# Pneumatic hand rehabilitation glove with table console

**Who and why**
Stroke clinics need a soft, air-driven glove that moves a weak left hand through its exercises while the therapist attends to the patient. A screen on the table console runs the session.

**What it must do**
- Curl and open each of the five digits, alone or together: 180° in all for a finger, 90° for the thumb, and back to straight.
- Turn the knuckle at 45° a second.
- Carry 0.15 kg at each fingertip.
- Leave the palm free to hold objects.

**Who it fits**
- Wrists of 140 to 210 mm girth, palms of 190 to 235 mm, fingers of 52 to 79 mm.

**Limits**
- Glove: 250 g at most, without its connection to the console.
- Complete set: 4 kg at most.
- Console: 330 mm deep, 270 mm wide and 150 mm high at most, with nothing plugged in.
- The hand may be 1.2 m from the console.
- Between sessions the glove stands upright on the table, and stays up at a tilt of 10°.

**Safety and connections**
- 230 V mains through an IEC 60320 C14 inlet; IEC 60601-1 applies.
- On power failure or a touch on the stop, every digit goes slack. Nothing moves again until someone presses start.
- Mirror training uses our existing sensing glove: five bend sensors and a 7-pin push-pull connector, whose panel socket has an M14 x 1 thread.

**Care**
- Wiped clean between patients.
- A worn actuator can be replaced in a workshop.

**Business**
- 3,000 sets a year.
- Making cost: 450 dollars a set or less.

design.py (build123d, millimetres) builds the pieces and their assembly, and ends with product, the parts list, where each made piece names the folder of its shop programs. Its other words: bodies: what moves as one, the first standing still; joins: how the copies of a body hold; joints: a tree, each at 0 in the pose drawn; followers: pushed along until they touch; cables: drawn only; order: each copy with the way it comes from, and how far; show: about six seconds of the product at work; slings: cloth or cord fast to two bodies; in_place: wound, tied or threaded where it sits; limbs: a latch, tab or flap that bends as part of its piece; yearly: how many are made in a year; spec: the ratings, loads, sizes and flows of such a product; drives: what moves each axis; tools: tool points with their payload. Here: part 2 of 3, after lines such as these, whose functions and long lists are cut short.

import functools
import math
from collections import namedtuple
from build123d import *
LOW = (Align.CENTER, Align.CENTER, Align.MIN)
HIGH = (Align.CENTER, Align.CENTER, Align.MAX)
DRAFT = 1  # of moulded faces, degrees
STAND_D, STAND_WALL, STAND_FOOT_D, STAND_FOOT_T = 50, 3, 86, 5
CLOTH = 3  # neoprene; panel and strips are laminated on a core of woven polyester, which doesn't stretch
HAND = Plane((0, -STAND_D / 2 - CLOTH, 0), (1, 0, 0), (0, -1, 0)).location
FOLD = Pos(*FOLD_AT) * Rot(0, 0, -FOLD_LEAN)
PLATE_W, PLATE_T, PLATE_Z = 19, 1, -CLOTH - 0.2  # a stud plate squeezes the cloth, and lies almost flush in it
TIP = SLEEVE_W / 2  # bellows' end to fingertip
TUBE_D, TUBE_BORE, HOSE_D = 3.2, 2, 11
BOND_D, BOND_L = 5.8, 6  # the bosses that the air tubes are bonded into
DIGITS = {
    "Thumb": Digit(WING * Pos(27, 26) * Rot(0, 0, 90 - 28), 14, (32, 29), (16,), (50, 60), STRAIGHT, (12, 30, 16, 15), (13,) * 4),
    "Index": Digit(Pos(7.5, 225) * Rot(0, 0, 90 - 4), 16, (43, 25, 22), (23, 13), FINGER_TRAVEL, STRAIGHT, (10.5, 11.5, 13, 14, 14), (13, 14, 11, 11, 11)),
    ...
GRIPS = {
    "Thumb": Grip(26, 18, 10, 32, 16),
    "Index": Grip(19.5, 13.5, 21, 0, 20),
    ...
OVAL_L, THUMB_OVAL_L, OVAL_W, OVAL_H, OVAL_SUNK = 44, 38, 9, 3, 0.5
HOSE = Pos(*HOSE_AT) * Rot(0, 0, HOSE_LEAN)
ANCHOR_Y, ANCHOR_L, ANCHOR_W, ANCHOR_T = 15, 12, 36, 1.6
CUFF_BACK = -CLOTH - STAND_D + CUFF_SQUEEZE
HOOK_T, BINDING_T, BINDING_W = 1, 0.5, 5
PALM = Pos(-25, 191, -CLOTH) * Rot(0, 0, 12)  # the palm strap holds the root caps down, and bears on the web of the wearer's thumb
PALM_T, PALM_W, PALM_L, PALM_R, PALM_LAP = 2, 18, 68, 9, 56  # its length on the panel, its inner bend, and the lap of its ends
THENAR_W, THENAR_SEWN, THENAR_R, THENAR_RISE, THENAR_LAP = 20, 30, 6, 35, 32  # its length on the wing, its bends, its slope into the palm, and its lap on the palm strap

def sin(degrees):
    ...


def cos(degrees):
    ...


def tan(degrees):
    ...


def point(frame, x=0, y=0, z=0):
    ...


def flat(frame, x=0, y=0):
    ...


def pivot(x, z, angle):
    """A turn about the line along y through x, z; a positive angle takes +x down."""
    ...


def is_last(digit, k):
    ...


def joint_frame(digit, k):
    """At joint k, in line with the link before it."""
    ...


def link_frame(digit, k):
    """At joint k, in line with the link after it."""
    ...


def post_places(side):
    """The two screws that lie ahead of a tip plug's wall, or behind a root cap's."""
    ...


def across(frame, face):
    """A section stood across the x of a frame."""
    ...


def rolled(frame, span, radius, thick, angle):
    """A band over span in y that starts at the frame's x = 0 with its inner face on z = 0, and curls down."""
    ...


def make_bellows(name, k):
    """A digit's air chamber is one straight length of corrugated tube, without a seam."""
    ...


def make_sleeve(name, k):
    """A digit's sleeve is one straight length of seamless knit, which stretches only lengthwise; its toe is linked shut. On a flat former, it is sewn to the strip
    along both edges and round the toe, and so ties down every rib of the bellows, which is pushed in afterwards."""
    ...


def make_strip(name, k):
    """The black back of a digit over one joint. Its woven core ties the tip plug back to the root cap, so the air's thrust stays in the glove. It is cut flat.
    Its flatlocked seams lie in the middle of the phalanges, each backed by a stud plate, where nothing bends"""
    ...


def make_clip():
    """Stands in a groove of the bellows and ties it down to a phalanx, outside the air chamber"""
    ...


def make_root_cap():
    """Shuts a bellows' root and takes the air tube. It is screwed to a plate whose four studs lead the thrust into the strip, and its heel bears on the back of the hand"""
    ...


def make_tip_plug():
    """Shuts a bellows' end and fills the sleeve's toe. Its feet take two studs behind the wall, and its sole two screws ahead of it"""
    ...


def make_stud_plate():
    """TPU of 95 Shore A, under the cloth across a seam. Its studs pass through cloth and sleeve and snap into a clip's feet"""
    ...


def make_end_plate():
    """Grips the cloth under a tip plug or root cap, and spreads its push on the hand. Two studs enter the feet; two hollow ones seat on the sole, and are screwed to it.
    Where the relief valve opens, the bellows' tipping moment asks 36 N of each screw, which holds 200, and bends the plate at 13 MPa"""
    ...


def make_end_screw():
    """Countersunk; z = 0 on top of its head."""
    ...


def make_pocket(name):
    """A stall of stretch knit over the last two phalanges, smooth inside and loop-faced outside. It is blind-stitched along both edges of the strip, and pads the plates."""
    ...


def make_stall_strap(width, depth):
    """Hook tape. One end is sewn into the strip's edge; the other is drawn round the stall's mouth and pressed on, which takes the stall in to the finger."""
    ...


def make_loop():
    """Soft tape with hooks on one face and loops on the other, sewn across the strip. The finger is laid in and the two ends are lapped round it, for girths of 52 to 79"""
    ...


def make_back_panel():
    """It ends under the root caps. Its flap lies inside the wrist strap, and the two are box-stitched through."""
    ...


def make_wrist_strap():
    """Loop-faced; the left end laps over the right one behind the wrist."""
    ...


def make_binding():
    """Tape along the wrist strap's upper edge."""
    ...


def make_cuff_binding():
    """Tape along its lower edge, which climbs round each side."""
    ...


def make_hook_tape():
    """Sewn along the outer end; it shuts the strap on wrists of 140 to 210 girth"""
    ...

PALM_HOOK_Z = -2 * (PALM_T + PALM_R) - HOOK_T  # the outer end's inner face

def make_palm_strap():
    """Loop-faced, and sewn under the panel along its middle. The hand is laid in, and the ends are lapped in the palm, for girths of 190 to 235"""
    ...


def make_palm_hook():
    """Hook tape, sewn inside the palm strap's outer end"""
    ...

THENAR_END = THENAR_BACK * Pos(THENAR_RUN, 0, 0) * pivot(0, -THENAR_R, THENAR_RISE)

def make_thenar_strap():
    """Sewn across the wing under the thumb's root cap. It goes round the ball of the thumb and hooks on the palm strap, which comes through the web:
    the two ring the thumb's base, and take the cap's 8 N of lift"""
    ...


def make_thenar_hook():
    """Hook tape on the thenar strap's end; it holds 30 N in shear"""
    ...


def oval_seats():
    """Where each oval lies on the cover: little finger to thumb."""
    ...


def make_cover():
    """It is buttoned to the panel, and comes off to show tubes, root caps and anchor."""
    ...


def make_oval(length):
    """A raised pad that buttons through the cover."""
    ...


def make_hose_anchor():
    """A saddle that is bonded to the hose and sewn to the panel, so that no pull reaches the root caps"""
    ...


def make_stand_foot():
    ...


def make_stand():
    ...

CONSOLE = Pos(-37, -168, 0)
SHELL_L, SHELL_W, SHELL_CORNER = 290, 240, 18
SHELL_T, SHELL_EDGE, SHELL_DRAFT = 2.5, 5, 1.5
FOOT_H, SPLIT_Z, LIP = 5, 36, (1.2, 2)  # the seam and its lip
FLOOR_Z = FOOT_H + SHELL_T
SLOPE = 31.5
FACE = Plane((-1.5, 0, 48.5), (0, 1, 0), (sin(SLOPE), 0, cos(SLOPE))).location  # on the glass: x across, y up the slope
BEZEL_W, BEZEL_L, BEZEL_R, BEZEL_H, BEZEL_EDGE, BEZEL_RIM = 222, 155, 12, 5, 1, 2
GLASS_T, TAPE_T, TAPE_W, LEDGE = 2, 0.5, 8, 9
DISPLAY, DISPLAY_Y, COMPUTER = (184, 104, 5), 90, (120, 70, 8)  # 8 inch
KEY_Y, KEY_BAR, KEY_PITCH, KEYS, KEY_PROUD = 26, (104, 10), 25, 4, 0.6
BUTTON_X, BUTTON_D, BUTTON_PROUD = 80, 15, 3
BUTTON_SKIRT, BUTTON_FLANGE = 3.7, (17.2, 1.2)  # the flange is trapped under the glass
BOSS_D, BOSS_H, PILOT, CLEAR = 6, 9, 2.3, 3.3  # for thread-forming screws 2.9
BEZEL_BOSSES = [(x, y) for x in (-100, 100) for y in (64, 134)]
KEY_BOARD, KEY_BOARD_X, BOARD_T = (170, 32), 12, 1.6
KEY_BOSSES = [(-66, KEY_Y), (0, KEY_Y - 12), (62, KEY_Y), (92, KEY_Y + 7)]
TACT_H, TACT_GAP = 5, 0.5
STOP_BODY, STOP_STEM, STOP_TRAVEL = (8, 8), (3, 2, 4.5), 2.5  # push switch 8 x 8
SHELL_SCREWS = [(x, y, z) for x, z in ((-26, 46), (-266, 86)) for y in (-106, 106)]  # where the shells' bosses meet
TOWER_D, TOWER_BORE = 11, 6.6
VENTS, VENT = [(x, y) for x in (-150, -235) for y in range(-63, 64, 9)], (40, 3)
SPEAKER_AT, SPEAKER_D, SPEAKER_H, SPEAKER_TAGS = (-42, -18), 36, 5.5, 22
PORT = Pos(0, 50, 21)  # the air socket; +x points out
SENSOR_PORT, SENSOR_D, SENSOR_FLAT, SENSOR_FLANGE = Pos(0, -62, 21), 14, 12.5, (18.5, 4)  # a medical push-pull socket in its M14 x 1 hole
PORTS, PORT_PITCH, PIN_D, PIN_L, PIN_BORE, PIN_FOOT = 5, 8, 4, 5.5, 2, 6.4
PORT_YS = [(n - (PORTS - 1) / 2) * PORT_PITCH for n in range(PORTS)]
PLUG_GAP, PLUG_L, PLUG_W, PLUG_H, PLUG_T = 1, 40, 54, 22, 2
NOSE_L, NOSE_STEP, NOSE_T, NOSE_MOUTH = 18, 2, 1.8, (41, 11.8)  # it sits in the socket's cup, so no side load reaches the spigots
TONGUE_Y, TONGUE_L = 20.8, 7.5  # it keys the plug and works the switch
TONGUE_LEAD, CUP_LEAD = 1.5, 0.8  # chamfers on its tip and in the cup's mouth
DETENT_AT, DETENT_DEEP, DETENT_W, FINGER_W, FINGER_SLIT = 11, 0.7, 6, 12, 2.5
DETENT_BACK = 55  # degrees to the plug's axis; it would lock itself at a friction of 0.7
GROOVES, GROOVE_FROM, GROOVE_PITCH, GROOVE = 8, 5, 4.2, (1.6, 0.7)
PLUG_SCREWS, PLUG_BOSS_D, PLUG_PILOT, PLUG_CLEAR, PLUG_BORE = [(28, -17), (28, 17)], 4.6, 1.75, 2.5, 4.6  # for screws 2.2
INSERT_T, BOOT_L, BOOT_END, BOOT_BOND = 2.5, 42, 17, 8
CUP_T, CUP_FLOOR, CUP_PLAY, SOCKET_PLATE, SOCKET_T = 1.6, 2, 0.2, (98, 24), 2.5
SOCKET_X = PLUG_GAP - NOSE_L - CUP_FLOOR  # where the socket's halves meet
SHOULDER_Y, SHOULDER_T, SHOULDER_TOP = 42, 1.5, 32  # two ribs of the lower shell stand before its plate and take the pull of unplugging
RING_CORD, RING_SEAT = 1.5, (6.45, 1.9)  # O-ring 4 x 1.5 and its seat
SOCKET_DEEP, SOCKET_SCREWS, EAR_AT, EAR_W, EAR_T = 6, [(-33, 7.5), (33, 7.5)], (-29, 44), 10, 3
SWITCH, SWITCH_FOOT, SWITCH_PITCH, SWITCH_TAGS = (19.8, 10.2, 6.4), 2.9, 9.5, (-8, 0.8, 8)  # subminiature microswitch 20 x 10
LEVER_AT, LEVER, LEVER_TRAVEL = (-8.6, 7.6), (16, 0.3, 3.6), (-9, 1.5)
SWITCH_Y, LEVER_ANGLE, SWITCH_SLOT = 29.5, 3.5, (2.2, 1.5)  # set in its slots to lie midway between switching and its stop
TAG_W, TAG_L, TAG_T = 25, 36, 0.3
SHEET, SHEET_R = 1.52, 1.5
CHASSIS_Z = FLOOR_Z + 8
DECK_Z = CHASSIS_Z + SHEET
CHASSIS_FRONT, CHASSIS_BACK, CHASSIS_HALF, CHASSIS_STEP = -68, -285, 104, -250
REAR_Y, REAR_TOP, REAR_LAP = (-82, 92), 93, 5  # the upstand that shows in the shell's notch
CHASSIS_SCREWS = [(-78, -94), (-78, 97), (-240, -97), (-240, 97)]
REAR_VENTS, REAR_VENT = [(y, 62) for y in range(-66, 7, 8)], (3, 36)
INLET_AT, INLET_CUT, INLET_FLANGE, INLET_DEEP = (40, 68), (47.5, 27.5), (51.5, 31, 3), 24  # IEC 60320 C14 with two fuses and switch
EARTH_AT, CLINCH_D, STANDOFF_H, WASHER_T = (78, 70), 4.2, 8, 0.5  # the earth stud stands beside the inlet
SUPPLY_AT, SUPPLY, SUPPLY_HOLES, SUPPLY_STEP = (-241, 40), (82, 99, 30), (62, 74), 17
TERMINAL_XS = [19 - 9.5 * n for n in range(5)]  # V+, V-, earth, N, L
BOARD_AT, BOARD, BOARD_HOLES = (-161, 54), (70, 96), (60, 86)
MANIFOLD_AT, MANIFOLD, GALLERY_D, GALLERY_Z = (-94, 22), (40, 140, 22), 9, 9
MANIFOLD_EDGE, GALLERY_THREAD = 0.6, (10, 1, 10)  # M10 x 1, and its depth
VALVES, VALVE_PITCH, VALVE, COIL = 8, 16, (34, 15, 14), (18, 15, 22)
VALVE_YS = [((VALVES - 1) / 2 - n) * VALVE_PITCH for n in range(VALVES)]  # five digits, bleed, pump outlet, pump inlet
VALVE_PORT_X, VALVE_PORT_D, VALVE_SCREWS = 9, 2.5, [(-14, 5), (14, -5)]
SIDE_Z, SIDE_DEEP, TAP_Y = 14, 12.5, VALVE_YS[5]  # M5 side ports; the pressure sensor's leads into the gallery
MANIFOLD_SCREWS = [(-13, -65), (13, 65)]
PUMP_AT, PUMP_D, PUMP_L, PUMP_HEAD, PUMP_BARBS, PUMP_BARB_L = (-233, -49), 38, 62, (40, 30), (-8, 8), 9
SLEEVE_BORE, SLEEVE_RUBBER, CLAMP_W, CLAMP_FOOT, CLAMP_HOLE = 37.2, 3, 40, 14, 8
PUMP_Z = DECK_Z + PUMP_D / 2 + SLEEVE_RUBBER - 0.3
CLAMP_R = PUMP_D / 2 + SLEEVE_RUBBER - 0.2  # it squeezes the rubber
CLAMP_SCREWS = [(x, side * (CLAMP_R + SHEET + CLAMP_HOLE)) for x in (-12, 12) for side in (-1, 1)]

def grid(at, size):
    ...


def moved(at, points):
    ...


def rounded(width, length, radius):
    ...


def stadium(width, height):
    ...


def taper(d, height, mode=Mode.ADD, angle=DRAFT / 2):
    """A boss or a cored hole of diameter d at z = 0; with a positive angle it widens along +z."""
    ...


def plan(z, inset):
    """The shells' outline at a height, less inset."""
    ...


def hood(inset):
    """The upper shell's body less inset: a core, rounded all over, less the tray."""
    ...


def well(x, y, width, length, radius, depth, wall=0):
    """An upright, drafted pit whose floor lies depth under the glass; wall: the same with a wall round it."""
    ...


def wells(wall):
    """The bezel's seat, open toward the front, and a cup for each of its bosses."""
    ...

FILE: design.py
@functools.cache
def upper_outside():
    with BuildPart(mode=Mode.PRIVATE) as outside:
        add(hood(0))
        for pit in wells(0):
            add(pit, mode=Mode.SUBTRACT)
    return outside.part


@functools.cache
def make_upper_shell():
    with BuildPart(mode=Mode.PRIVATE) as room:
        add(hood(SHELL_T))
        for pit in wells(SHELL_T):
            add(pit, mode=Mode.SUBTRACT)
        for x, y, z in SHELL_SCREWS:
            with Locations((x, y, z)):
                taper(BOSS_D, 30, Mode.SUBTRACT)
    with BuildPart(mode=Mode.PRIVATE) as window:
        add(Pos(0, 0, -15) * well(0, BEZEL_L / 2 - 1, BEZEL_W - 2 * LEDGE, BEZEL_L - 2 * LEDGE - 2, 4, BEZEL_H))
        with Locations(*[(point(FACE, x, y, -BEZEL_H - BOSS_H).X - 2, x, 0) for x, y in BEZEL_BOSSES], *[(x, y + math.copysign(2, y), 0) for x, y, _ in SHELL_SCREWS[:2]]):
            Box(22, 14, 400, mode=Mode.SUBTRACT)
    with BuildPart() as shell:
        add(upper_outside())
        add(room.part, mode=Mode.SUBTRACT)
        split(bisect_by=Plane.XY.offset(SPLIT_Z))
        add(window.part, mode=Mode.SUBTRACT)
        extrude(plan(SPLIT_Z, SHELL_T - LIP[0] - 0.15), LIP[1] + 0.3, dir=(0, 0, 1), mode=Mode.SUBTRACT)
        with BuildSketch(Plane.YZ.offset(-SHELL_L - 1)) as notch:
            low, high, top = REAR_Y[0] + REAR_LAP, REAR_Y[1] - REAR_LAP, REAR_TOP - REAR_LAP
            Polygon((low - 1, SPLIT_Z - 1), (high + 1, SPLIT_Z - 1), (high - 1, top), (low + 1, top), align=None)
            fillet(notch.vertices().group_by(Axis.Y)[-1], 4)
        extrude(amount=8, mode=Mode.SUBTRACT)
        for places, depth in ((SHELL_SCREWS[:2], 9), (SHELL_SCREWS[2:], 16)):
            with Locations(*places):
                taper(PILOT + 0.1, depth, Mode.SUBTRACT, -DRAFT / 2)
        with Locations(*[point(FACE, x, y, -BEZEL_H - BOSS_H - SHELL_T / 2) for x, y in BEZEL_BOSSES]):
            Box(5, CLEAR, 12, mode=Mode.SUBTRACT)
    return shell.part


def tower_bores():
    """The deep holes through which the shell screws go in."""
    with BuildPart(mode=Mode.PRIVATE) as bores:
        for x, y, z in SHELL_SCREWS:
            with Locations(Location((x, y, z - SHELL_T), (180, 0, 0))):
                taper(TOWER_BORE, z, Mode.ADD, DRAFT)
    return bores.part


def tray(inset):
    """The lower shell's body less inset."""
    with BuildPart(mode=Mode.PRIVATE) as body:
        with BuildSketch(Plane.XY.offset(FOOT_H + inset)):
            add(plan(FOOT_H + inset, inset).moved(Pos(0, 0, -FOOT_H - inset)))
        extrude(amount=SPLIT_Z - FOOT_H - inset, taper=-SHELL_DRAFT)
        fillet(body.edges().group_by(Axis.Z)[0], SHELL_EDGE - 1 - inset)
    return body.part


def cup_section(grow):
    """The air socket's bore at its floor, grown all round."""
    inset = NOSE_STEP - CUP_PLAY - grow
    return stadium(PLUG_W - 2 * inset, PLUG_H - 2 * inset)


def front_holes(reach=8):
    """The seat of the air socket's rim, and the sensing glove's socket with its flats."""
    with BuildPart(mode=Mode.PRIVATE) as holes:
        with BuildSketch(Plane(PORT * Plane.YZ.location).offset(-SHELL_T - 1.5)):
            add(cup_section(CUP_T + 0.15))
        with BuildSketch(Plane(SENSOR_PORT * Plane.YZ.location).offset(-SHELL_T - 1.5)):
            Circle(SENSOR_D / 2 + 0.15)
            Rectangle(SENSOR_FLAT + 0.3, 2 * SENSOR_D, mode=Mode.INTERSECT)
        extrude(amount=reach)
    return holes.part


EAR_SCREWS = [flat(PORT, EAR_AT[0], side * EAR_AT[1]) for side in (-1, 1)]


@functools.cache
def make_lower_shell():
    with BuildPart() as shell:
        add(tray(0))
        add(tray(SHELL_T), mode=Mode.SUBTRACT)
        with BuildSketch(Plane.XY.offset(SPLIT_Z)):
            add(Pos(0, 0, -SPLIT_Z) * plan(SPLIT_Z, SHELL_T - LIP[0]))
            add(Pos(0, 0, -SPLIT_Z) * plan(SPLIT_Z, SHELL_T), mode=Mode.SUBTRACT)
        extrude(amount=LIP[1])
        for x, y, z in SHELL_SCREWS:
            with Locations(Location((x, y, z), (180, 0, 0))):
                taper(TOWER_D, z - FLOOR_Z + 1, Mode.ADD, DRAFT)
                Cylinder(CLEAR / 2, SHELL_T, align=LOW, mode=Mode.SUBTRACT)
        add(tower_bores(), mode=Mode.SUBTRACT)
        with Locations(*[Location((x, y, CHASSIS_Z), (180, 0, 0)) for x, y in CHASSIS_SCREWS + EAR_SCREWS]):
            taper(BOSS_D, CHASSIS_Z - FLOOR_Z + 1)
            taper(PILOT + 0.1, CHASSIS_Z - FLOOR_Z + 0.7, Mode.SUBTRACT, -DRAFT / 2)
        with BuildSketch(Plane.XY.offset(FLOOR_Z - 1)):  # the air socket's shoulders
            with Locations(*[flat(PORT, SOCKET_X + CUP_FLOOR, side * SHOULDER_Y) for side in (-1, 1)]):
                Rectangle(-SHELL_T + 0.5 - SOCKET_X - CUP_FLOOR, SHOULDER_T, align=(Align.MIN, Align.CENTER))
        extrude(amount=SHOULDER_TOP - FLOOR_Z + 1, taper=DRAFT / 2)
        with BuildSketch(Plane.XY.offset(FLOOR_Z)):  # the speaker's seat and the wall round it
            with Locations(SPEAKER_AT):
                Circle(SPEAKER_D / 2 + 1.5)
                Circle(SPEAKER_D / 2 - 2, mode=Mode.SUBTRACT)
        extrude(amount=3)
        with Locations((*SPEAKER_AT, FLOOR_Z + 1)):
            Cylinder(SPEAKER_D / 2 + 0.2, 3, align=LOW, mode=Mode.SUBTRACT)
        with BuildSketch(Plane.XY.offset(FOOT_H)):
            with Locations(*VENTS):
                SlotOverall(*VENT)
            for row, length in enumerate((14, 24, 28, 24, 14)):
                with Locations((SPEAKER_AT[0], SPEAKER_AT[1] + 5.5 * (row - 2))):
                    SlotOverall(length, 3)
        extrude(amount=SHELL_T, mode=Mode.SUBTRACT)
        add(front_holes(), mode=Mode.SUBTRACT)
    return shell.part


def control_holes(play, button_d=BUTTON_D):
    with BuildSketch(mode=Mode.PRIVATE) as holes:
        with Locations((0, KEY_Y)):
            SlotOverall(KEY_BAR[0] + 2 * play, KEY_BAR[1] + 2 * play)
        with Locations((BUTTON_X, KEY_Y)):
            Circle(button_d / 2 + play)
    return holes.sketch


def pane(inset):
    return Pos(0, BEZEL_L / 2) * rounded(BEZEL_W - 2 * inset, BEZEL_L - 2 * inset, BEZEL_R - inset)


@functools.cache
def make_bezel():
    """The black frame that carries glass, display and key board; in the face's frame."""
    lean = (BEZEL_H - BEZEL_EDGE) * tan(SLOPE)
    with BuildPart() as bezel:
        loft([Pos(0, BEZEL_L / 2 - lean / 2 - 0.2, -BEZEL_H) * rounded(BEZEL_W - 0.3, BEZEL_L - lean - 0.8, BEZEL_R), Pos(0, 0, -BEZEL_EDGE) * pane(0)], ruled=True)
        loft([Pos(0, 0, -BEZEL_EDGE) * pane(0), pane(0.6)], ruled=True)
        extrude(pane(BEZEL_RIM), GLASS_T + TAPE_T, dir=(0, 0, -1), mode=Mode.SUBTRACT)
        with BuildSketch():
            with Locations((0, DISPLAY_Y)):
                RectangleRounded(DISPLAY[0] + 2, DISPLAY[1] + 2, 1)
            add(control_holes(0.3, BUTTON_FLANGE[0]))
        extrude(amount=-BEZEL_H, mode=Mode.SUBTRACT)
        with Locations(*[Location((x, y, -BEZEL_H - BOSS_H)) for x, y in BEZEL_BOSSES + KEY_BOSSES]):
            taper(BOSS_D, BOSS_H + 0.5)
            taper(PILOT + 0.1, BOSS_H + 0.5, Mode.SUBTRACT, -DRAFT / 2)
    return bezel.part


def make_glass():
    with BuildPart() as glass:
        with BuildSketch():
            add(pane(BEZEL_RIM + 0.5))
            add(control_holes(0.4), mode=Mode.SUBTRACT)
        extrude(amount=-GLASS_T)
    return glass.part


def make_glass_tape():
    with BuildPart() as tape:
        with BuildSketch():
            add(pane(BEZEL_RIM + 0.5))
            add(pane(BEZEL_RIM + 0.5 + TAPE_W - 2), mode=Mode.SUBTRACT)
        extrude(amount=TAPE_T)
    return tape.part


def make_display():
    with BuildPart() as display:
        Box(*DISPLAY, align=HIGH)
        with Locations((0, 0, -DISPLAY[2])):
            Box(*COMPUTER[:2], 3, align=HIGH)
            with Locations((-15, 0, 0), (25, 12, 0)):
                Box(22, 22, 5, align=HIGH)
            with Locations((COMPUTER[0] / 2 - 10, COMPUTER[1] / 2 - 6, 0)):
                Box(12, 6, COMPUTER[2], align=HIGH)  # supply and serial line
    return display.part


def make_key_bar():
    """A keypad that stands on the key board, under the bezel, with a plunger over each switch."""
    flange = 1.5
    with BuildPart() as bar:
        with BuildSketch(Plane.XY.offset(-BEZEL_H)):
            SlotOverall(*KEY_BAR)
        extrude(amount=BEZEL_H + KEY_PROUD)
        fillet(bar.edges().group_by(Axis.Z)[-1], KEY_PROUD)
        with BuildSketch(Plane.XY.offset(-BEZEL_H)):
            SlotOverall(KEY_BAR[0] + 5, KEY_BAR[1] + 5)
        extrude(amount=-flange)
        with Locations((0, 0, -BEZEL_H - flange)):
            with GridLocations(KEY_PITCH, 0, KEYS + 1, 1):
                Box(2.5, KEY_BAR[1] - 1, BOSS_H - flange, align=HIGH)
            with GridLocations(KEY_PITCH, 0, KEYS, 1):
                Cylinder(2, BOSS_H - flange - TACT_H - TACT_GAP, align=HIGH)
    return bar.part


def make_stop_button():
    """A domed cap, pushed on the stop switch's stem and trapped under the glass; z = 0 on the glass."""
    skirt, dome, wall, (flange_d, flange_t) = BUTTON_SKIRT, 1.6, 1.4, BUTTON_FLANGE
    stem_top, grip = STOP_BODY[1] + STOP_STEM[2] - BEZEL_H - BOSS_H, STOP_STEM[2] - STOP_TRAVEL - 0.4
    with BuildPart() as button:
        with BuildSketch(Plane.XZ):
            with BuildLine():
                r, rim = BUTTON_D / 2, BUTTON_PROUD - dome
                Polyline((0, BUTTON_PROUD), (0, 0.5), (r - wall - 0.1, 0.5), (r - wall, -skirt), (flange_d / 2, -skirt), (flange_d / 2, flange_t - skirt), (r, flange_t - skirt), (r - 0.1, rim))
                TangentArc((0, BUTTON_PROUD), (r - 0.1, rim), tangent=(1, 0))
            make_face()
        revolve(axis=Axis.Z)
        with BuildSketch(Plane.XY.offset(0.5)):
            Rectangle(STOP_STEM[0] + 2.4, STOP_STEM[1] + 2.4)
        extrude(amount=stem_top - grip - 0.5, taper=DRAFT / 2)
        with Locations((0, 0, stem_top)):
            Box(STOP_STEM[0] - 0.04, STOP_STEM[1] - 0.04, grip, align=HIGH, mode=Mode.SUBTRACT)
    return button.part


def make_stop_switch():
    with BuildPart() as switch:
        Box(STOP_BODY[0], STOP_BODY[0], STOP_BODY[1], align=LOW)
        with Locations((0, 0, STOP_BODY[1])):
            Box(STOP_STEM[0] + 0.1, STOP_STEM[1] + 0.1, 2 * (STOP_TRAVEL + 2), mode=Mode.SUBTRACT)
    return switch.part


def make_stop_stem():
    with BuildPart() as stem:
        with Locations((0, 0, STOP_BODY[1] - 2)):
            Box(*STOP_STEM[:2], STOP_STEM[2] + 2, align=LOW)
    return stem.part


def make_key_board():
    with BuildPart() as board:
        with BuildSketch():
            RectangleRounded(*KEY_BOARD, 2)
            with Locations(*moved((-KEY_BOARD_X, -KEY_Y), KEY_BOSSES)):
                Circle(1.6, mode=Mode.SUBTRACT)
        extrude(amount=BOARD_T)
    return board.part


def make_control_board():
    with BuildPart() as board:
        with BuildSketch():
            RectangleRounded(*BOARD, 2)
            with Locations(*grid((0, 0), BOARD_HOLES)):
                Circle(1.6, mode=Mode.SUBTRACT)
        extrude(amount=BOARD_T)
    return board.part


def plug_section(x, inset):
    return across(Pos(x, 0, 0), stadium(PLUG_W - 2 * inset, PLUG_H - 2 * inset))


def plug_slab(x0, x1, inset=-1):
    """The plug's section from x0 to x1, above its seam; both ends lean in for draft."""
    lean, high = (PLUG_H / 2 + 2) * tan(DRAFT / 2), PLUG_H / 2 + 2
    with BuildPart(mode=Mode.PRIVATE) as slab:
        with BuildSketch(Plane.XZ):
            Polygon((x0, 0), (x1, 0), (x1 - lean, high), (x0 + lean, high), align=None)
        extrude(amount=PLUG_W, both=True)
        extrude(plug_section(x0 - 1, inset), x1 - x0 + 2, dir=(1, 0, 0), mode=Mode.INTERSECT)
    return slab.part


@functools.cache
def plug_outside():
    """Half of the nose and the ribbed body, which meet at x = 0."""
    face, notch, deep = -NOSE_L, DETENT_AT - NOSE_L, DETENT_DEEP + 0.2
    rings = [(face - 1, NOSE_STEP + 0.6), (face, NOSE_STEP + 0.6), (face + 1, NOSE_STEP),
             (notch - 0.3 - deep / tan(DETENT_BACK), NOSE_STEP), (notch - 0.3, NOSE_STEP + deep), (notch + 0.4, NOSE_STEP + deep), (notch + 1.8, NOSE_STEP), (-0.2, NOSE_STEP), (0, 0),
             *[(GROOVE_FROM + n * GROOVE_PITCH + k * GROOVE[0] / 2, GROOVE[1] * (k == 0)) for n in range(GROOVES) for k in (-1, 0, 1)], (PLUG_L + 1, 0)]
    side = (PLUG_W - PLUG_H) / 2
    with BuildPart(mode=Mode.PRIVATE) as body:
        with BuildSketch(Plane.XZ.offset(-side)) as profile:
            Polygon((face - 1, 0), *[(x, PLUG_H / 2 - inset) for x, inset in rings], (PLUG_L + 1, 0), align=None)
        revolve(axis=Axis((0, side, 0), (-1, 0, 0)), revolution_arc=90)
        extrude(profile.sketch, side, dir=(0, -1, 0))
        mirror(about=Plane.XZ)
        add(plug_slab(face, PLUG_L), mode=Mode.INTERSECT)
    return body.part


def plug_half():
    """The nose's face and a rib take the insert's plate between them; the rear wall grips the boot's collar."""
    seat, inside = NOSE_T - NOSE_L, NOSE_STEP + NOSE_T
    with BuildPart(mode=Mode.PRIVATE) as half:
        add(plug_outside())
        add(plug_slab(seat, seat + INSERT_T + 0.2, inside), mode=Mode.SUBTRACT)
        add(plug_slab(seat + INSERT_T + 1.7, 2 * PLUG_T, inside), mode=Mode.SUBTRACT)
        add(plug_slab(PLUG_T, PLUG_L - PLUG_T, PLUG_T), mode=Mode.SUBTRACT)
        extrude(across(Pos(0, 0, 0), stadium(*NOSE_MOUTH)), NOSE_L + 1, dir=(-1, 0, 0), mode=Mode.SUBTRACT)
        extrude(plug_section(PLUG_L / 2, PLUG_T + 1.3), PLUG_L, dir=(1, 0, 0), mode=Mode.SUBTRACT)
    return half.part


def make_plug_top():
    tip = -NOSE_L - TONGUE_L
    with BuildPart() as top:
        loft([plug_section(x, NOSE_STEP + inset) for x, inset in ((tip - 1, TONGUE_LEAD + 1), (tip + TONGUE_LEAD, 0), (0, 0))], ruled=True)
        add(plug_slab(tip, NOSE_T - NOSE_L - 0.3), mode=Mode.INTERSECT)
        split(bisect_by=Plane((0, TONGUE_Y, 0), z_dir=(0, cos(DRAFT), -sin(DRAFT))))
        add(plug_half())
        with Locations(*PLUG_SCREWS):
            taper(PLUG_BOSS_D, PLUG_H / 2 - 1.5)
            taper(PLUG_PILOT + 0.1, PLUG_H / 2 - PLUG_T - 0.3, Mode.SUBTRACT, -DRAFT / 2)
    return top.part


def plug_counterbores():
    with BuildPart(mode=Mode.PRIVATE) as bores:
        with Locations(*[(x, y, PLUG_T) for x, y in PLUG_SCREWS]):
            taper(PLUG_BORE, PLUG_H / 2, Mode.ADD, DRAFT)
    return bores.part


def make_plug_bottom():
    with BuildPart() as bottom:
        add(plug_half())
        with Locations(*PLUG_SCREWS):
            taper(PLUG_BORE + 2.4, PLUG_H / 2 - 1.5, Mode.ADD, DRAFT)
            Cylinder(PLUG_CLEAR / 2, PLUG_T, align=LOW, mode=Mode.SUBTRACT)
        add(plug_counterbores(), mode=Mode.SUBTRACT)
    return bottom.part


def bond_bosses(z, wall):
    """A boss for each air tube behind a wall, from z down."""
    with Locations(*[Location((y, 0, z), (180, 0, 0)) for y in PORT_YS]):
        taper(BOND_D, BOND_L, Mode.ADD, -DRAFT)
        taper(TUBE_D, BOND_L, Mode.SUBTRACT)
        Cylinder(TUBE_BORE / 2, wall, align=HIGH, mode=Mode.SUBTRACT)


def make_port_insert():
    """Five spigots along +z, and the tubes' bosses behind them; its plate's front is z = 0."""
    length, inset = NOSE_T + PIN_L, NOSE_STEP + NOSE_T + 0.15
    with BuildPart() as insert:
        with BuildSketch():
            SlotOverall(PLUG_W - 2 * inset, PLUG_H - 2 * inset)
        extrude(amount=-INSERT_T)
        with Locations(*[(y, 0) for y in PORT_YS]):
            taper(PIN_D + 0.13, length, Mode.ADD, -DRAFT / 2)
            taper(PIN_FOOT, NOSE_T - 0.2, Mode.ADD, -30)
        chamfer(insert.edges().group_by(Axis.Z)[-1], 0.4)
        bond_bosses(-INSERT_T, INSERT_T)
        with Locations(*[(y, 0) for y in PORT_YS]):
            taper(PIN_BORE, length, Mode.SUBTRACT)
    return insert.part


def boot_bore(past=0):
    """Room for the five tubes as they close up into the hose."""
    inner, x0 = PLUG_T + 3.2, -2 * PLUG_T - 0.2
    wide, high, end = PLUG_W - 2 * inner, PLUG_H - 2 * inner, HOSE_D + 0.05
    rows = [(x0 - past - 1, wide, high + 0.4), (x0 - 0.5, wide, high + 0.4), (8, wide - 0.6, high + 0.15), (19, 31, high - 0.1), (BOOT_L - BOOT_BOND, end + 0.2, end + 0.15), (BOOT_L + 1, end, end - 0.05)]
    with BuildPart(mode=Mode.PRIVATE) as bore:
        loft([across(Pos(x, 0, 0), stadium(w, h)) for x, w, h in rows], ruled=True)
    return bore.part


@functools.cache
def boot_outside():
    rows = [(0, PLUG_W, PLUG_H), (7, PLUG_W - 2, PLUG_H - 0.4), (19, 38, 19.5), (31, 22, 17.8), (BOOT_L, BOOT_END + 0.3, BOOT_END)]
    with BuildPart(mode=Mode.PRIVATE) as body:
        loft([across(Pos(x, 0, 0), stadium(w, h)) for x, w, h in rows])
        extrude(plug_section(0, PLUG_T + 1.1), PLUG_T + 0.1, dir=(-1, 0, 0))
        extrude(plug_section(-PLUG_T - 0.1, PLUG_T + 0.15), PLUG_T, dir=(-1, 0, 0))
    return body.part


def make_boot():
    """The end of its bore is round and fits the hose, to which it is solvent-bonded, so no pull reaches the tubes."""
    with BuildPart() as boot:
        add(boot_outside())
        add(boot_bore(), mode=Mode.SUBTRACT)
    return boot.part


def make_tag():
    """A label that is wrapped round the hose and stuck to itself; the hose runs along y."""
    r, span, wrap, gum = HOSE_D / 2, (-TAG_W / 2, TAG_W / 2), 300, 0.05
    crease = (r - gum - r * cos(wrap)) / (1 + cos(wrap)) - TAG_T
    with BuildPart() as tag:
        with BuildSketch(Plane.XY.offset(r)) as flag:
            with Locations((-TAG_L / 2, 0)):
                Rectangle(TAG_L, TAG_W)
            fillet(flag.vertices().group_by(Axis.X)[0], 2)
        extrude(amount=TAG_T)
        add(rolled(Pos(0, 0, r), span, r, TAG_T, wrap))
        back = Pos(0, 0, r) * pivot(0, -r, wrap) * Pos(0, 0, TAG_T) * Rot(180, 0, 0)
        add(rolled(back, span, crease, TAG_T, wrap - 180))
        with Locations(back * pivot(0, -crease, wrap - 180)):
            Box(TAG_L / 2, TAG_W, TAG_T, align=(Align.MIN, Align.CENTER, Align.MIN))
    return tag.part


CUP_HALF = PLUG_H / 2 - NOSE_STEP + CUP_PLAY
DETENT_Z, DETENT_Y = CUP_FLOOR + DETENT_AT, PLUG_H / 2 - NOSE_STEP - DETENT_DEEP
FINGER_TIP = DETENT_Z + 2.3


def on_fingers(*profile):
    """A section in y and z, as wide as a detent, on the upper and the lower finger."""
    with BuildPart(mode=Mode.PRIVATE) as both:
        with BuildSketch(Plane.YZ):
            Polygon(*profile, align=None)
            mirror(about=Plane.YZ)
        extrude(amount=DETENT_W / 2, both=True)
    return both.part


def detent_windows():
    """The room behind each detent's back, which opens through the floor."""
    wall, crest = CUP_HALF + 0.15, DETENT_Z - 0.25 - 0.2 / tan(DETENT_BACK)
    return on_fingers((DETENT_Y - 2, -1), (wall + 0.12, -1), (wall, crest + (DETENT_Y - wall) / tan(DETENT_BACK)), (DETENT_Y, crest), (DETENT_Y - 1, crest))


def tongue_slot():
    with BuildSketch(mode=Mode.PRIVATE) as slot:
        add(cup_section(0))
        with Locations((TONGUE_Y - 0.3, -0.3)):
            Rectangle(PLUG_H, PLUG_H, align=(Align.MIN, Align.MIN), mode=Mode.INTERSECT)
    return slot.sketch


def make_socket_front():
    """The cup for the plug's nose, with its two fingers; its floor shuts the O-rings in. z = 0 where the halves meet, x across."""
    rim, half, slit = NOSE_L - PLUG_GAP - 0.4, FINGER_W / 2, FINGER_W / 2 + FINGER_SLIT
    floor = Pos(0, 0, CUP_FLOOR)
    with BuildPart() as front:
        with BuildSketch():
            RectangleRounded(*SOCKET_PLATE, 3)
        extrude(amount=CUP_FLOOR)
        extrude(floor * cup_section(CUP_T), rim, dir=(0, 0, 1), taper=DRAFT / 2)
        extrude(floor * cup_section(0), rim, dir=(0, 0, 1), taper=-DRAFT / 2, mode=Mode.SUBTRACT)
        chamfer(front.faces().sort_by(Axis.Z)[-1].inner_wires().edges(), CUP_LEAD)
        with BuildSketch(Plane.XZ):
            Polygon((0, FINGER_TIP), (half - 0.2, FINGER_TIP), (half, CUP_FLOOR), (slit, CUP_FLOOR), (slit + 0.3, NOSE_L + CUP_FLOOR), (0, NOSE_L + CUP_FLOOR), align=None)
            mirror(about=Plane.YZ)
        extrude(amount=PLUG_H, both=True, mode=Mode.SUBTRACT)
        add(on_fingers((CUP_HALF + 0.3, DETENT_Z - 2), (CUP_HALF + 0.3, FINGER_TIP), (DETENT_Y, DETENT_Z - 0.2), (DETENT_Y, DETENT_Z - 2)))
        add(detent_windows(), mode=Mode.SUBTRACT)
        with BuildSketch():
            add(tongue_slot())
            with Locations(*SOCKET_SCREWS):
                Circle(CLEAR / 2)
        extrude(amount=CUP_FLOOR, mode=Mode.SUBTRACT)
        with Locations(*[(y, 0, CUP_FLOOR) for y in PORT_YS]):
            CounterSinkHole(PIN_D / 2 + 0.25, PIN_D / 2 + 0.75, counter_sink_angle=90)
    return front.part


EAR_Z = EAR_AT[0] - SOCKET_X
SWITCH_Z = CUP_FLOOR - TONGUE_L - LEVER_AT[1] - LEVER[0] * sin(LEVER_ANGLE) - LEVER[1] / 2  # of its holes
SWITCH_HOLES = [SWITCH_Y + side * SWITCH_PITCH / 2 for side in (-1, 1)]


def ear_thickness(z):
    return EAR_T + 2 * (z + SOCKET_T) * tan(DRAFT / 2)


EAR_Y = CHASSIS_Z - PORT.position.Z + ear_thickness(EAR_Z) / 2  # of their middle plane


def make_socket_back():
    """Five sealed cups, and two slotted ears that stand on the floor's bosses; one is widened into a shelf for the switch."""
    outer, shelf = SOCKET_PLATE[0] / 2, SWITCH_HOLES[0] - 3.75
    with BuildPart() as back:
        with BuildSketch():
            RectangleRounded(*SOCKET_PLATE, 3)
        extrude(amount=-SOCKET_T)
        with BuildSketch(Plane.XY.offset(-SOCKET_T)):
            SlotOverall(PORTS * PORT_PITCH + 0.6, PORT_PITCH + 0.6)
        extrude(amount=SOCKET_T - SOCKET_DEEP, taper=DRAFT)
        bond_bosses(-SOCKET_DEEP, SOCKET_T)
        with Locations(*[Location((y, 0, 0), (180, 0, 0)) for y in PORT_YS]):
            taper(PIN_D + 0.5, SOCKET_DEEP - 1.5, Mode.SUBTRACT, -DRAFT / 2)
            Cylinder(RING_SEAT[0] / 2, RING_SEAT[1], align=LOW, mode=Mode.SUBTRACT)
        extrude(tongue_slot(), SOCKET_T, dir=(0, 0, -1), mode=Mode.SUBTRACT)
        with Locations(*[Location((x, y, 0), (180, 0, 0)) for x, y in SOCKET_SCREWS]):
            taper(BOSS_D, BOSS_H - 0.5, Mode.ADD, -DRAFT / 2)
            taper(PILOT + 0.1, BOSS_H - 0.5, Mode.SUBTRACT, -DRAFT / 2)
        for left, right, end in ((-outer, EAR_W - outer, EAR_Z - 4), (shelf, outer, SWITCH_Z - 4)):
            with BuildSketch(Plane.XY.offset(-SOCKET_T)):
                with Locations(((left + right) / 2, EAR_Y)):
                    Rectangle(right - left, EAR_T)
            extrude(amount=end + SOCKET_T, taper=DRAFT / 2)
        with BuildSketch(Plane.XZ.offset(-EAR_Y)):
            for x, z, width in [(side * EAR_AT[1], EAR_Z, CLEAR) for side in (-1, 1)] + [(x, SWITCH_Z + SWITCH_SLOT[1], SWITCH_SLOT[0]) for x in SWITCH_HOLES]:
                with Locations((x, z)):
                    Polygon((-width / 2 - 0.12, -12), (width / 2 + 0.12, -12), (width / 2, 0), (-width / 2, 0), align=None)
                    Circle(width / 2)
        extrude(amount=EAR_T, both=True, mode=Mode.SUBTRACT)
    return back.part


def make_plug_switch():
    """It lies on z = 0, with the origin between its holes and the lever at +y."""
    with BuildPart() as switch:
        with BuildSketch():
            with Locations((0, -SWITCH_FOOT)):
                Rectangle(*SWITCH[:2], align=LOW[1:])
            with GridLocations(SWITCH_PITCH, 0, 2, 1):
                Circle(2.35 / 2, mode=Mode.SUBTRACT)
        extrude(amount=SWITCH[2])
        with Locations((*LEVER_AT, SWITCH[2] / 2)):
            Cylinder(0.65, LEVER[2] + 0.2, mode=Mode.SUBTRACT)
        with Locations(*[(x, -SWITCH_FOOT - SWITCH[2] / 2, SWITCH[2] / 2) for x in SWITCH_TAGS]):
            Box(0.5, SWITCH[2], 3.2)
    return switch.part


def make_switch_lever():
    with BuildPart() as lever:
        Cylinder(0.6, LEVER[2])
        Box(*LEVER, align=(Align.MIN, Align.CENTER, Align.CENTER))
    return lever.part


def chassis_holes():
    """Centre and diameter of each hole in the deck."""
    plain = CHASSIS_SCREWS + grid(SUPPLY_AT, SUPPLY_HOLES) + moved(MANIFOLD_AT, MANIFOLD_SCREWS)
    pressed = grid(BOARD_AT, BOARD_HOLES) + moved(PUMP_AT, CLAMP_SCREWS)
    return [(at, 3.4) for at in plain] + [(at, CLINCH_D) for at in pressed]


def make_chassis():
    bend = CHASSIS_BACK + SHEET + SHEET_R
    with BuildPart() as chassis:
        with BuildSketch() as deck:
            Polygon((CHASSIS_FRONT, -CHASSIS_HALF), (CHASSIS_FRONT, CHASSIS_HALF), (CHASSIS_STEP, CHASSIS_HALF), (CHASSIS_STEP - 12, REAR_Y[1]), (bend, REAR_Y[1]),
                    (bend, REAR_Y[0]), (CHASSIS_STEP - 12, REAR_Y[0]), (CHASSIS_STEP, -CHASSIS_HALF), align=None)
            fillet(deck.vertices().group_by(Axis.X)[-1], 4)
            for at, d in chassis_holes():
                with Locations(at):
                    Circle(d / 2, mode=Mode.SUBTRACT)
        extrude(amount=SHEET)
        add(rolled(Pos(bend, 0, SHEET) * Rot(0, 180, 0), REAR_Y, SHEET_R, SHEET, 90))
        with BuildSketch(Plane.YZ.offset(CHASSIS_BACK)) as rear:
            with Locations((sum(REAR_Y) / 2, SHEET + SHEET_R)):
                Rectangle(REAR_Y[1] - REAR_Y[0], REAR_TOP - DECK_Z - SHEET_R, align=LOW[1:])
            fillet(rear.vertices().group_by(Axis.Y)[-1], 4)
            with Locations(*[(y, z - CHASSIS_Z) for y, z in REAR_VENTS]):
                SlotOverall(REAR_VENT[1], REAR_VENT[0], rotation=90, mode=Mode.SUBTRACT)
            with Locations((INLET_AT[0], INLET_AT[1] - CHASSIS_Z)):
                RectangleRounded(*INLET_CUT, 1, mode=Mode.SUBTRACT)
            with Locations((EARTH_AT[0], EARTH_AT[1] - CHASSIS_Z)):
                Circle(2, mode=Mode.SUBTRACT)
        extrude(amount=SHEET)
    return chassis.part


def make_pump_clamp():
    """A saddle over the pump's rubber sleeve; z = 0 on the deck, the pump lies along x."""
    centre, out = PUMP_Z - DECK_Z - 0.3, CLAMP_R + SHEET
    with BuildPart(mode=Mode.PRIVATE) as half:
        side = Pos(0, 0, centre + CLAMP_R) * Rot(0, 0, 90)
        add(rolled(side, (-CLAMP_W / 2, CLAMP_W / 2), CLAMP_R, SHEET, 90))
        with Locations((0, out - SHEET / 2, centre)):
            Box(CLAMP_W, SHEET, centre - SHEET - SHEET_R, align=HIGH)
        add(rolled(Pos(0, out + SHEET_R, SHEET) * Rot(0, 0, 90) * Rot(0, 180, 0), (-CLAMP_W / 2, CLAMP_W / 2), SHEET_R, SHEET, 90))
        with BuildSketch() as foot:
            with Locations((0, out + SHEET_R)):
                Rectangle(CLAMP_W, CLAMP_FOOT - SHEET_R, align=LOW[1:])
            fillet(foot.vertices().group_by(Axis.Y)[-1], 3)
            with Locations(*CLAMP_SCREWS):
                Circle(1.7, mode=Mode.SUBTRACT)
        extrude(amount=SHEET)
    with BuildPart() as clamp:
        add(half.part)
        mirror(about=Plane.XZ)
    return clamp.part


def make_pump_sleeve():
    """A rim to each side of the clamp; +x lies on the deck."""
    bore, out, rim = SLEEVE_BORE / 2, PUMP_D / 2 + SLEEVE_RUBBER, CLAMP_W / 2 + 0.2
    with BuildPart() as sleeve:
        with BuildSketch(Plane.XZ):
            Polygon((bore, 0), (out, 0), (out, rim), (out + 2, rim), (out + 2, rim + SLEEVE_RUBBER), (bore, rim + SLEEVE_RUBBER), align=None)
        revolve(axis=Axis.Z)
        split(bisect_by=Plane.YZ.offset(out - 0.3), keep=Keep.BOTTOM)
        mirror(about=Plane.XY)
    return sleeve.part


def make_pump():
    """Motor, eccentric and diaphragm head along +z; the origin is the motor's middle."""
    with BuildPart() as pump:
        Cylinder(PUMP_D / 2, PUMP_L)
        chamfer(pump.edges().group_by(Axis.Z)[0], 1.5)
        with Locations((0, 0, PUMP_L / 2)):
            Cylinder(PUMP_HEAD[0] / 2, PUMP_HEAD[1], align=LOW)
        with Locations(*[(0, y, PUMP_L / 2 + PUMP_HEAD[1]) for y in PUMP_BARBS]):
            Cone(2.6, 2.1, PUMP_BARB_L, align=LOW)
            Cylinder(1.4, PUMP_BARB_L, align=LOW, mode=Mode.SUBTRACT)
        with Locations((0, 0, -PUMP_L / 2)):
            Cylinder(6, 3, align=HIGH)
            with GridLocations(0, 26, 1, 2):
                Box(3, 0.5, 6, align=HIGH)  # motor tags
    return pump.part


def manifold_holes():
    """Mouth, way in, bore, depth, thread and thread depth of each drilled hole."""
    half, top = MANIFOLD[0] / 2, MANIFOLD[2]
    down, holes = (0, 0, -1), []
    for n, y in enumerate(VALVE_YS):
        holes.append(((0, y, top), down, VALVE_PORT_D, top - GALLERY_Z, 0, 0))
        holes += [((x, y + dy, top), down, 2.5, 9, 3, 7) for x, dy in VALVE_SCREWS]
        for side in (1, -1) if n > 5 else (1,):
            holes += [((side * VALVE_PORT_X, y, top), down, VALVE_PORT_D, top - SIDE_Z, 0, 0), ((side * half, y, SIDE_Z), (-side, 0, 0), 4.2, SIDE_DEEP, 5, 7)]
    holes.append(((-half, TAP_Y, GALLERY_Z), (1, 0, 0), 4.2, half - 2, 5, 7))
    return holes + [((x, y, 0), (0, 0, 1), 2.5, 9, 3, 7) for x, y in MANIFOLD_SCREWS]


@functools.cache
def make_manifold():
    """An extrusion with the gallery in it. Each valve has a port into the gallery and one to the front; the two reversing valves have a third, to the pump."""
    with BuildPart() as manifold:
        Box(*MANIFOLD, align=LOW)
        chamfer(manifold.edges().filter_by(Axis.Y), MANIFOLD_EDGE)
        with Locations(Location((0, 0, GALLERY_Z), (90, 0, 0))):
            Cylinder(GALLERY_D / 2, MANIFOLD[1], mode=Mode.SUBTRACT)
        with Locations(*[Plane((0, side * MANIFOLD[1] / 2, GALLERY_Z), z_dir=(0, -side, 0)) for side in (-1, 1)]):
            Cylinder(GALLERY_THREAD[0] / 2, GALLERY_THREAD[2], align=LOW, mode=Mode.SUBTRACT)
        with BuildPart(mode=Mode.SUBTRACT):
            for at, along, d, depth, thread, length in manifold_holes():
                with Locations(Plane(at, z_dir=along)):
                    Cylinder(d / 2, depth, align=LOW)
                    with Locations((0, 0, depth)):
                        Cone(d / 2, 0, 0.3 * d, align=LOW)
                    if thread:
                        Cylinder(thread / 2, length, align=LOW)
    return manifold.part


def make_valve():
    """Three ports in a row on its face seal. A 2/2 valve uses the middle and the front one; the common port of a 3/2 valve is the rear one."""
    with BuildPart() as valve:
        Box(*VALVE, align=LOW)
        with Locations((0, 0, VALVE[2])):
            Box(*COIL, align=LOW)
        fillet(valve.edges().filter_by(Axis.Z), 1)
        with Locations((0, 0, VALVE[2] + COIL[2] - 6)):
            with Locations((-COIL[0] / 2, 0, 0)):
                Box(4, 7, 5)  # the coil's socket
        with Locations(*VALVE_SCREWS):
            Cylinder(1.6, VALVE[2], align=LOW, mode=Mode.SUBTRACT)
        with GridLocations(VALVE_PORT_X, 0, 3, 1):
            Cylinder(VALVE_PORT_D / 2, 4, align=LOW, mode=Mode.SUBTRACT)
    return valve.part


FITTING_H = 3

def fitting_base(thread, length, flats):
    with BuildPart(mode=Mode.PRIVATE) as base:
        with BuildSketch():
            RegularPolygon(flats / 2, 6, major_radius=False)
        extrude(amount=FITTING_H)
        Cylinder(thread / 2, length, align=HIGH)
    return base.part


def make_fitting(tail_d, tail_l, bore):
    with BuildPart() as fitting:
        add(fitting_base(5, 4.5, 7))
        with Locations((0, 0, FITTING_H)):
            Cylinder(tail_d / 2, tail_l / 2, align=LOW)
            with Locations((0, 0, tail_l / 2)):
                Cone(tail_d * 0.6, tail_d * 0.45, tail_l / 2, align=LOW)
        Cylinder(bore / 2, 40, mode=Mode.SUBTRACT)
    return fitting.part


SMALL_TAIL, SENSOR_TAIL, LARGE_TAIL = (2.2, 6, 1.5), (2.7, 7, 1.8), (4, 10, 2.5)  # shank, length and bore; the ridge is a fifth wider


def make_silencer():
    with BuildPart() as silencer:
        add(fitting_base(5, 4.5, 7))
        with Locations((0, 0, FITTING_H)):
            Cone(3.2, 2.5, 10, align=LOW)
        Cylinder(1.25, 18, mode=Mode.SUBTRACT)
    return silencer.part


def make_relief_valve(length):
    with BuildPart() as relief:
        add(fitting_base(10, 8, 14))
        with Locations((0, 0, FITTING_H)):
            Cylinder(6.5, length, align=LOW)
        Cylinder(2.5, 8, align=HIGH, mode=Mode.SUBTRACT)
        with Locations(Location((0, 0, 12), (90, 0, 0))):
            Cylinder(1.5, 14, mode=Mode.SUBTRACT)
    return relief.part


TERMINAL_Y, TERMINAL_Z, SUPPLY_THREAD = (SUPPLY[1] - SUPPLY_STEP) / 2, 19, 2  # a screw that goes deeper may touch live parts; on two washers, its screws enter by 1.5, or 1.9 at worst


def make_supply():
    with BuildPart() as supply:
        with Locations((0, -SUPPLY_STEP / 2, 0)):
            Box(SUPPLY[0], SUPPLY[1] - SUPPLY_STEP, SUPPLY[2], align=LOW)
            with Locations((0, 0, SUPPLY[2])):
                with GridLocations(8, 8, 8, 8):
                    Cylinder(2.5, 2, mode=Mode.SUBTRACT)
        Box(*SUPPLY[:2], 7, align=LOW)
        with Locations((0, TERMINAL_Y - 1, 0)):
            Box(49, SUPPLY_STEP - 2, TERMINAL_Z - 2, align=LOW)
            with GridLocations(9.5, 0, 6, 1):
                Box(1.5, SUPPLY_STEP - 2, TERMINAL_Z + 6, align=LOW)
        with Locations(*[(x, TERMINAL_Y, 0) for x in TERMINAL_XS]):
            Cylinder(3.3, TERMINAL_Z, align=LOW)
        with Locations(*grid((0, 0), SUPPLY_HOLES)):
            Cylinder(1.5, 2 * SUPPLY_THREAD, align=LOW, mode=Mode.SUBTRACT)
    return supply.part


INLET_TABS = {"L": (-15.5, 7), "N": (-15.5, -7), "earth": (-11.5, 0), "L in": (10.5, 4), "N in": (10.5, -4), "L out": (17.5, 4), "N out": (17.5, -4)}
TAB_L = 8


def make_inlet():
    """The flange's back lies on z = 0, the cord plugs in from +z, and the switch is at +x."""
    with BuildPart() as inlet:
        with BuildSketch():
            RectangleRounded(*INLET_FLANGE[:2], 2)
        extrude(amount=INLET_FLANGE[2])
        with BuildSketch():
            RectangleRounded(INLET_CUT[0] - 0.4, INLET_CUT[1] - 0.4, 2.3)
        extrude(amount=-INLET_DEEP)
        with BuildSketch(Plane.XY.offset(INLET_FLANGE[2])):
            Polygon((-21.8, -12.3), (-10.2, -12.3), (-5.2, -7.3), (-5.2, 7.3), (-10.2, 12.3), (-21.8, 12.3), align=None)
        extrude(amount=-16.5, mode=Mode.SUBTRACT)
        with Locations(*[(*INLET_TABS[pin], 1.5) for pin in ("L", "N", "earth")]):
            Box(4, 2, 15.5, align=HIGH)
        with Locations(*[(*at, -INLET_DEEP) for at in INLET_TABS.values()]):
            Box(4.8, 0.8, TAB_L, align=HIGH)
        with BuildSketch(Plane.XY.offset(INLET_FLANGE[2])):  # the seam of the drawer for both fuses
            with Locations((1.2, 0)):
                Rectangle(11, 24)
                Rectangle(10, 23, mode=Mode.SUBTRACT)
        extrude(amount=-1.5, mode=Mode.SUBTRACT)
        with BuildSketch(Plane.YZ.offset(14)):  # the rocker, on
            Polygon((-8.8, 2), (8.8, 2), (8.8, 6.5), (0, 4), (-8.8, 3.8), align=None)
        extrude(amount=6.3, both=True)
        for side in (-1, 1):  # snaps behind the panel
            with BuildSketch(Plane.YZ):
                Polygon(*[(side * (INLET_CUT[1] / 2 + out), -SHEET - back) for out, back in ((-0.5, 0.05), (0.6, 0.05), (-0.5, 7))], align=None)
            extrude(amount=4, both=True)
    return inlet.part


def make_sensor_socket():
    with BuildPart() as socket:
        Cylinder(SENSOR_D / 2, 14, align=HIGH)
        Box(SENSOR_FLAT, 2 * SENSOR_D, 30, mode=Mode.INTERSECT)
        Cylinder(SENSOR_FLANGE[0] / 2, SENSOR_FLANGE[1], align=LOW)
        fillet(socket.edges().group_by(Axis.Z)[-1], 1.5)
        with Locations((0, 0, SENSOR_FLANGE[1])):
            Cylinder(5, 12, align=HIGH, mode=Mode.SUBTRACT)
        with Locations((0, 0, -10)):
            Cylinder(0.5, 16)
            with PolarLocations(2.8, 6):
                Cylinder(0.5, 16)
    return socket.part


def make_nut(d, flats, height):
    with BuildPart() as nut:
        with BuildSketch():
            RegularPolygon(flats / 2, 6, major_radius=False)
            Circle(d / 2, mode=Mode.SUBTRACT)
        extrude(amount=height)
    return nut.part


def make_speaker():
    """Its rim lies on z = 0, and the sound goes down."""
    with BuildPart() as speaker:
        with BuildSketch(Plane.XZ):
            Polygon((0, 1.5), (6, 2.4), (15.5, 0.5), (15.5, 0), (SPEAKER_D / 2, 0), (SPEAKER_D / 2, 1.2), (14.5, 3.5), (8, 3.5), (8, SPEAKER_H), (0, SPEAKER_H), align=None)
        revolve(axis=Axis.Z)
        with Locations((0, 0, 3.5)):
            with GridLocations(0, SPEAKER_TAGS, 1, 2):
                Box(3, 2, SPEAKER_H - 3.5, align=LOW)
    return speaker.part


def make_ring_terminal():
    with BuildPart() as terminal:
        with BuildSketch():
            Circle(4)
            with Locations((6, 0)):
                Rectangle(12, 4)
            Circle(2.15, mode=Mode.SUBTRACT)
        extrude(amount=0.8)
        with Locations(Location((7, 0, 2.4), (0, 90, 0))):
            Cylinder(2.4, 9, align=LOW)
    return terminal.part


@functools.cache
def make_pan_screw(d, length, head_d, head_h, tip):
    """tip: the length of a thread-forming screw's point."""
    with BuildPart() as screw:
        with BuildSketch(Plane.XZ) as side:
            Polygon((0, -length), (d / 10 if tip > 1 else d / 2 - tip, -length), (d / 2, tip - length), (d / 2, 0), (head_d / 2, 0), (head_d / 2, head_h), (0, head_h), align=None)
            fillet(side.vertices().group_by(Axis.Y)[-1].sort_by(Axis.X)[-1], head_h * 0.45)
        revolve(axis=Axis.Z)
        with Locations((0, 0, head_h)):
            Box(d, d / 4, head_h, mode=Mode.SUBTRACT)
            Box(d / 4, d, head_h, mode=Mode.SUBTRACT)
    return screw.part


def make_tapping_screw(d, length):
    return make_pan_screw(d, length, round(1.9 * d, 1), round(0.83 * d, 1), 0.8 * d)


def make_m3_screw(length):
    return make_pan_screw(3, length, 5.6, 2.4, 0.35)


def make_m2_screw(length):
    return make_pan_screw(2, length, 4, 1.6, 0.25)


def make_lock_washer(d):
    return make_bush(1.07 * d, (2 * d, 0, WASHER_T))


def make_m3_washer():
    return make_bush(3.2, (7, 0, WASHER_T))


def make_bush(bore, *steps):
    """Steps of diameter, bottom and top about a bore."""
    with BuildPart() as bush:
        for d, bottom, top in steps:
            with Locations((0, 0, bottom)):
                Cylinder(d / 2, top - bottom, align=LOW)
        if bore:
            Cylinder(bore / 2, 40, mode=Mode.SUBTRACT)
    return bush.part


def make_o_ring():
    with BuildPart() as ring:
        Torus((PIN_D + RING_CORD) / 2, RING_CORD / 2)
    return ring.part


def make_foot():
    with BuildPart() as foot:
        Cone(6.7, 8, FOOT_H, align=HIGH)
    return foot.part


# ---- Places on the glove
PARTS = {"Thumb": ("root", "tip"), **dict.fromkeys(("Index", "Middle", "Ring", "Little"), ("root", "mid", "tip"))}
JOINT_NAMES = {"Thumb": ("MCP", "IP"), **dict.fromkeys(("Index", "Middle", "Ring", "Little"), ("MCP", "PIP", "DIP"))}
LINKS = [(name, k) for name in DIGITS for k in range(len(PARTS[name]))]


def at_joint(name, k):
    return HAND * joint_frame(DIGITS[name], k)


def on_link(name, k, x=0, z=0):
    return HAND * link_frame(DIGITS[name], k) * Pos(x, 0, z)


CLIPPED = [(name, k) for name, k in LINKS if not is_last(DIGITS[name], k)]
CLIPS = [on_link(name, k, DIGITS[name].clips[k]) for name, k in CLIPPED]
ROOT_CAPS = [at_joint(name, 0) * Pos(-d.root, 0, 0) for name, d in DIGITS.items()]
TIP_PLUGS = [on_link(name, len(d.links) - 1, d.links[-1] - TIP) for name, d in DIGITS.items()]
END_PLATES = [cap * Rot(0, 0, 180) for cap in ROOT_CAPS] + TIP_PLUGS
POCKETS = {name: at_joint(name, len(d.links) - 1) for name, d in DIGITS.items()}
MOUTHS = {name: POCKETS[name] * Pos(-grip.back, 0, -CLOTH) for name, grip in GRIPS.items()}
LOOPS = [on_link(name, 0, grip.loop, -CLOTH) for name, grip in GRIPS.items()]

# ---- Places in the console and on the plug
UNDER = Rot(180, 0, 0)
GLASS = CONSOLE * FACE
KEY_DECK = GLASS * Pos(0, 0, -BEZEL_H - BOSS_H)
STOP = KEY_DECK * Pos(BUTTON_X, KEY_Y)
SOCKET = CONSOLE * PORT * Pos(SOCKET_X, 0, 0) * Plane.YZ.location
SWITCH_SEAT = SOCKET * Plane((SWITCH_Y, EAR_Y + ear_thickness(SWITCH_Z) / 2, SWITCH_Z), (-1, 0, 0), (0, 1, 0)).location
LEVER_HINGE = SWITCH_SEAT * Pos(*LEVER_AT, SWITCH[2] / 2)
SENSOR_SOCKET = CONSOLE * SENSOR_PORT * Pos((SENSOR_PORT.position.Z - SPLIT_Z) * tan(SHELL_DRAFT), 0, 0) * Rot(0, SHELL_DRAFT, 0) * Plane.YZ.location
DECK = CONSOLE * Pos(0, 0, DECK_Z)
BELOW_DECK = CONSOLE * Pos(0, 0, CHASSIS_Z)
CONTROL = BELOW_DECK * Pos(*BOARD_AT, STANDOFF_H)
BLOCK = DECK * Pos(*MANIFOLD_AT)
PUMP = CONSOLE * Location((*PUMP_AT, PUMP_Z), (0, 90, 0))
INLET = CONSOLE * Plane((CHASSIS_BACK, *INLET_AT), (0, 1, 0), (-1, 0, 0)).location
STUD = CONSOLE * Plane((CHASSIS_BACK, *EARTH_AT), (0, 0, 1), (1, 0, 0)).location
EARTH_STACK = [STUD * Pos(0, 0, SHEET + sum((WASHER_T, 0.8, 3.2, 0.8, WASHER_T)[:n])) for n in range(6)]  # washer, the inlet's terminal, nut, the supply's terminal, washer, nut
PLUG = CONSOLE * PORT * Pos(PLUG_GAP, 0, 0)
INSERT = PLUG * Plane((NOSE_T - NOSE_L + 0.1, 0, 0), (0, 1, 0), (-1, 0, 0)).location
TAG = PLUG * Pos(PLUG_L + BOOT_L, 0, 0) * Rot(0, 7, -13) * Pos(TAG_W / 2 + 3, 0, 0)
TAG_LEAN = 25


def side_port(side, y, z=SIDE_Z):
    return BLOCK * Plane((side * MANIFOLD[0] / 2, y, z), (0, 1, 0), (side, 0, 0)).location


def gallery_end(side):
    return BLOCK * Plane((0, side * MANIFOLD[1] / 2, GALLERY_Z), (1, 0, 0), (0, side, 0)).location


SUPPLY_SEATS = [BELOW_DECK * Pos(x, y) * UNDER for x, y in grid(SUPPLY_AT, SUPPLY_HOLES)]
PUMP_SEATS = [DECK * Pos(x, y, SHEET) for x, y in moved(PUMP_AT, CLAMP_SCREWS)]
MANIFOLD_SEATS = [BLOCK * Pos(x, y, -SHEET) * UNDER for x, y in MANIFOLD_SCREWS]
ON_WASHER = Pos(0, 0, WASHER_T)
VALVE_SEATS = [BLOCK * Pos(0, y, MANIFOLD[2]) for y in VALVE_YS]
SMALL_FITTINGS = [side_port(1, y) for y in VALVE_YS[:PORTS]]
SENSOR_FITTING = side_port(-1, TAP_Y, GALLERY_Z)
LARGE_FITTINGS = [side_port(-1, y) for y in VALVE_YS[-2:]]

if __name__ == "__main__":
    assembly = Compound(children=[
        Pos(0, 0, 0) * make_stand_foot(),  # Stand foot-1
        Pos(0, 0, STAND_FOOT_T) * make_stand(),  # Stand-1
        HAND * make_back_panel(),  # Back panel-1
        HAND * make_wrist_strap(),  # Wrist strap-1
        HAND * make_binding(),  # Strap binding-1
        HAND * make_cuff_binding(),  # Cuff binding-1
        HAND * Pos(0, 0, CUFF_BACK - CLOTH - HOOK_T) * make_hook_tape(),  # Hook tape-1
        HAND * PALM * make_palm_strap(),  # Palm strap-1
        HAND * PALM * Pos((PALM_L - PALM_LAP) / 2, 0, PALM_HOOK_Z) * make_palm_hook(),  # Palm hook tape-1
        HAND * FOLD * make_thenar_strap(),  # Thenar strap-1
        HAND * FOLD * THENAR_END * Pos(THENAR_LAP / 2, 0, PALM_T) * make_thenar_hook(),  # Thenar hook tape-1
        HAND * make_cover(),  # Cover-1
        *[HAND * seat * make_oval(OVAL_L) for seat in oval_seats()[:-1]],  # Oval
        HAND * oval_seats()[-1] * make_oval(THUMB_OVAL_L),  # Thumb oval-1
        HAND * HOSE * Pos(0, ANCHOR_Y, 0) * make_hose_anchor(),  # Hose anchor-1
        *[place * make_root_cap() for place in ROOT_CAPS],  # Root cap
        *[place * make_clip() for place in CLIPS],  # Clip
        *[place * make_tip_plug() for place in TIP_PLUGS],  # Tip plug
        *[place * make_stud_plate() for place in CLIPS],  # Stud plate
        *[place * make_end_plate() for place in END_PLATES[:len(DIGITS)]],  # Root stud plate
        *[place * make_end_plate() for place in TIP_PLUGS],  # Tip stud plate
        *[place * Pos(x, y, PLATE_Z) * UNDER * make_end_screw() for place in END_PLATES for x, y in post_places(1)],  # Plate screw
        POCKETS["Thumb"] * make_pocket("Thumb"),  # Thumb pocket-1
        *[POCKETS[name] * make_pocket("Index") for name in ("Index", "Middle")],  # Fingertip pocket
        POCKETS["Ring"] * make_pocket("Ring"),  # Ring pocket-1
        POCKETS["Little"] * make_pocket("Little"),  # Little pocket-1
        *[MOUTHS[name] * make_stall_strap(*GRIPS[name][:2]) for name in ("Index", "Middle", "Ring")],  # Stall strap
        MOUTHS["Little"] * make_stall_strap(*GRIPS["Little"][:2]),  # Little stall strap-1
        *[place * make_loop() for place in LOOPS],  # Finger loop
        at_joint("Thumb", 0) * make_strip("Thumb", 0),  # Thumb root strip-1
        at_joint("Thumb", 0) * make_bellows("Thumb", 0),  # Thumb root bellows-1
        at_joint("Thumb", 0) * make_sleeve("Thumb", 0),  # Thumb root sleeve-1
        at_joint("Thumb", 1) * make_strip("Thumb", 1),  # Thumb tip strip-1
        at_joint("Thumb", 1) * make_bellows("Thumb", 1),  # Thumb tip bellows-1
        at_joint("Thumb", 1) * make_sleeve("Thumb", 1),  # Thumb tip sleeve-1
        at_joint("Index", 0) * make_strip("Index", 0),  # Index root strip-1
        at_joint("Index", 0) * make_bellows("Index", 0),  # Index root bellows-1
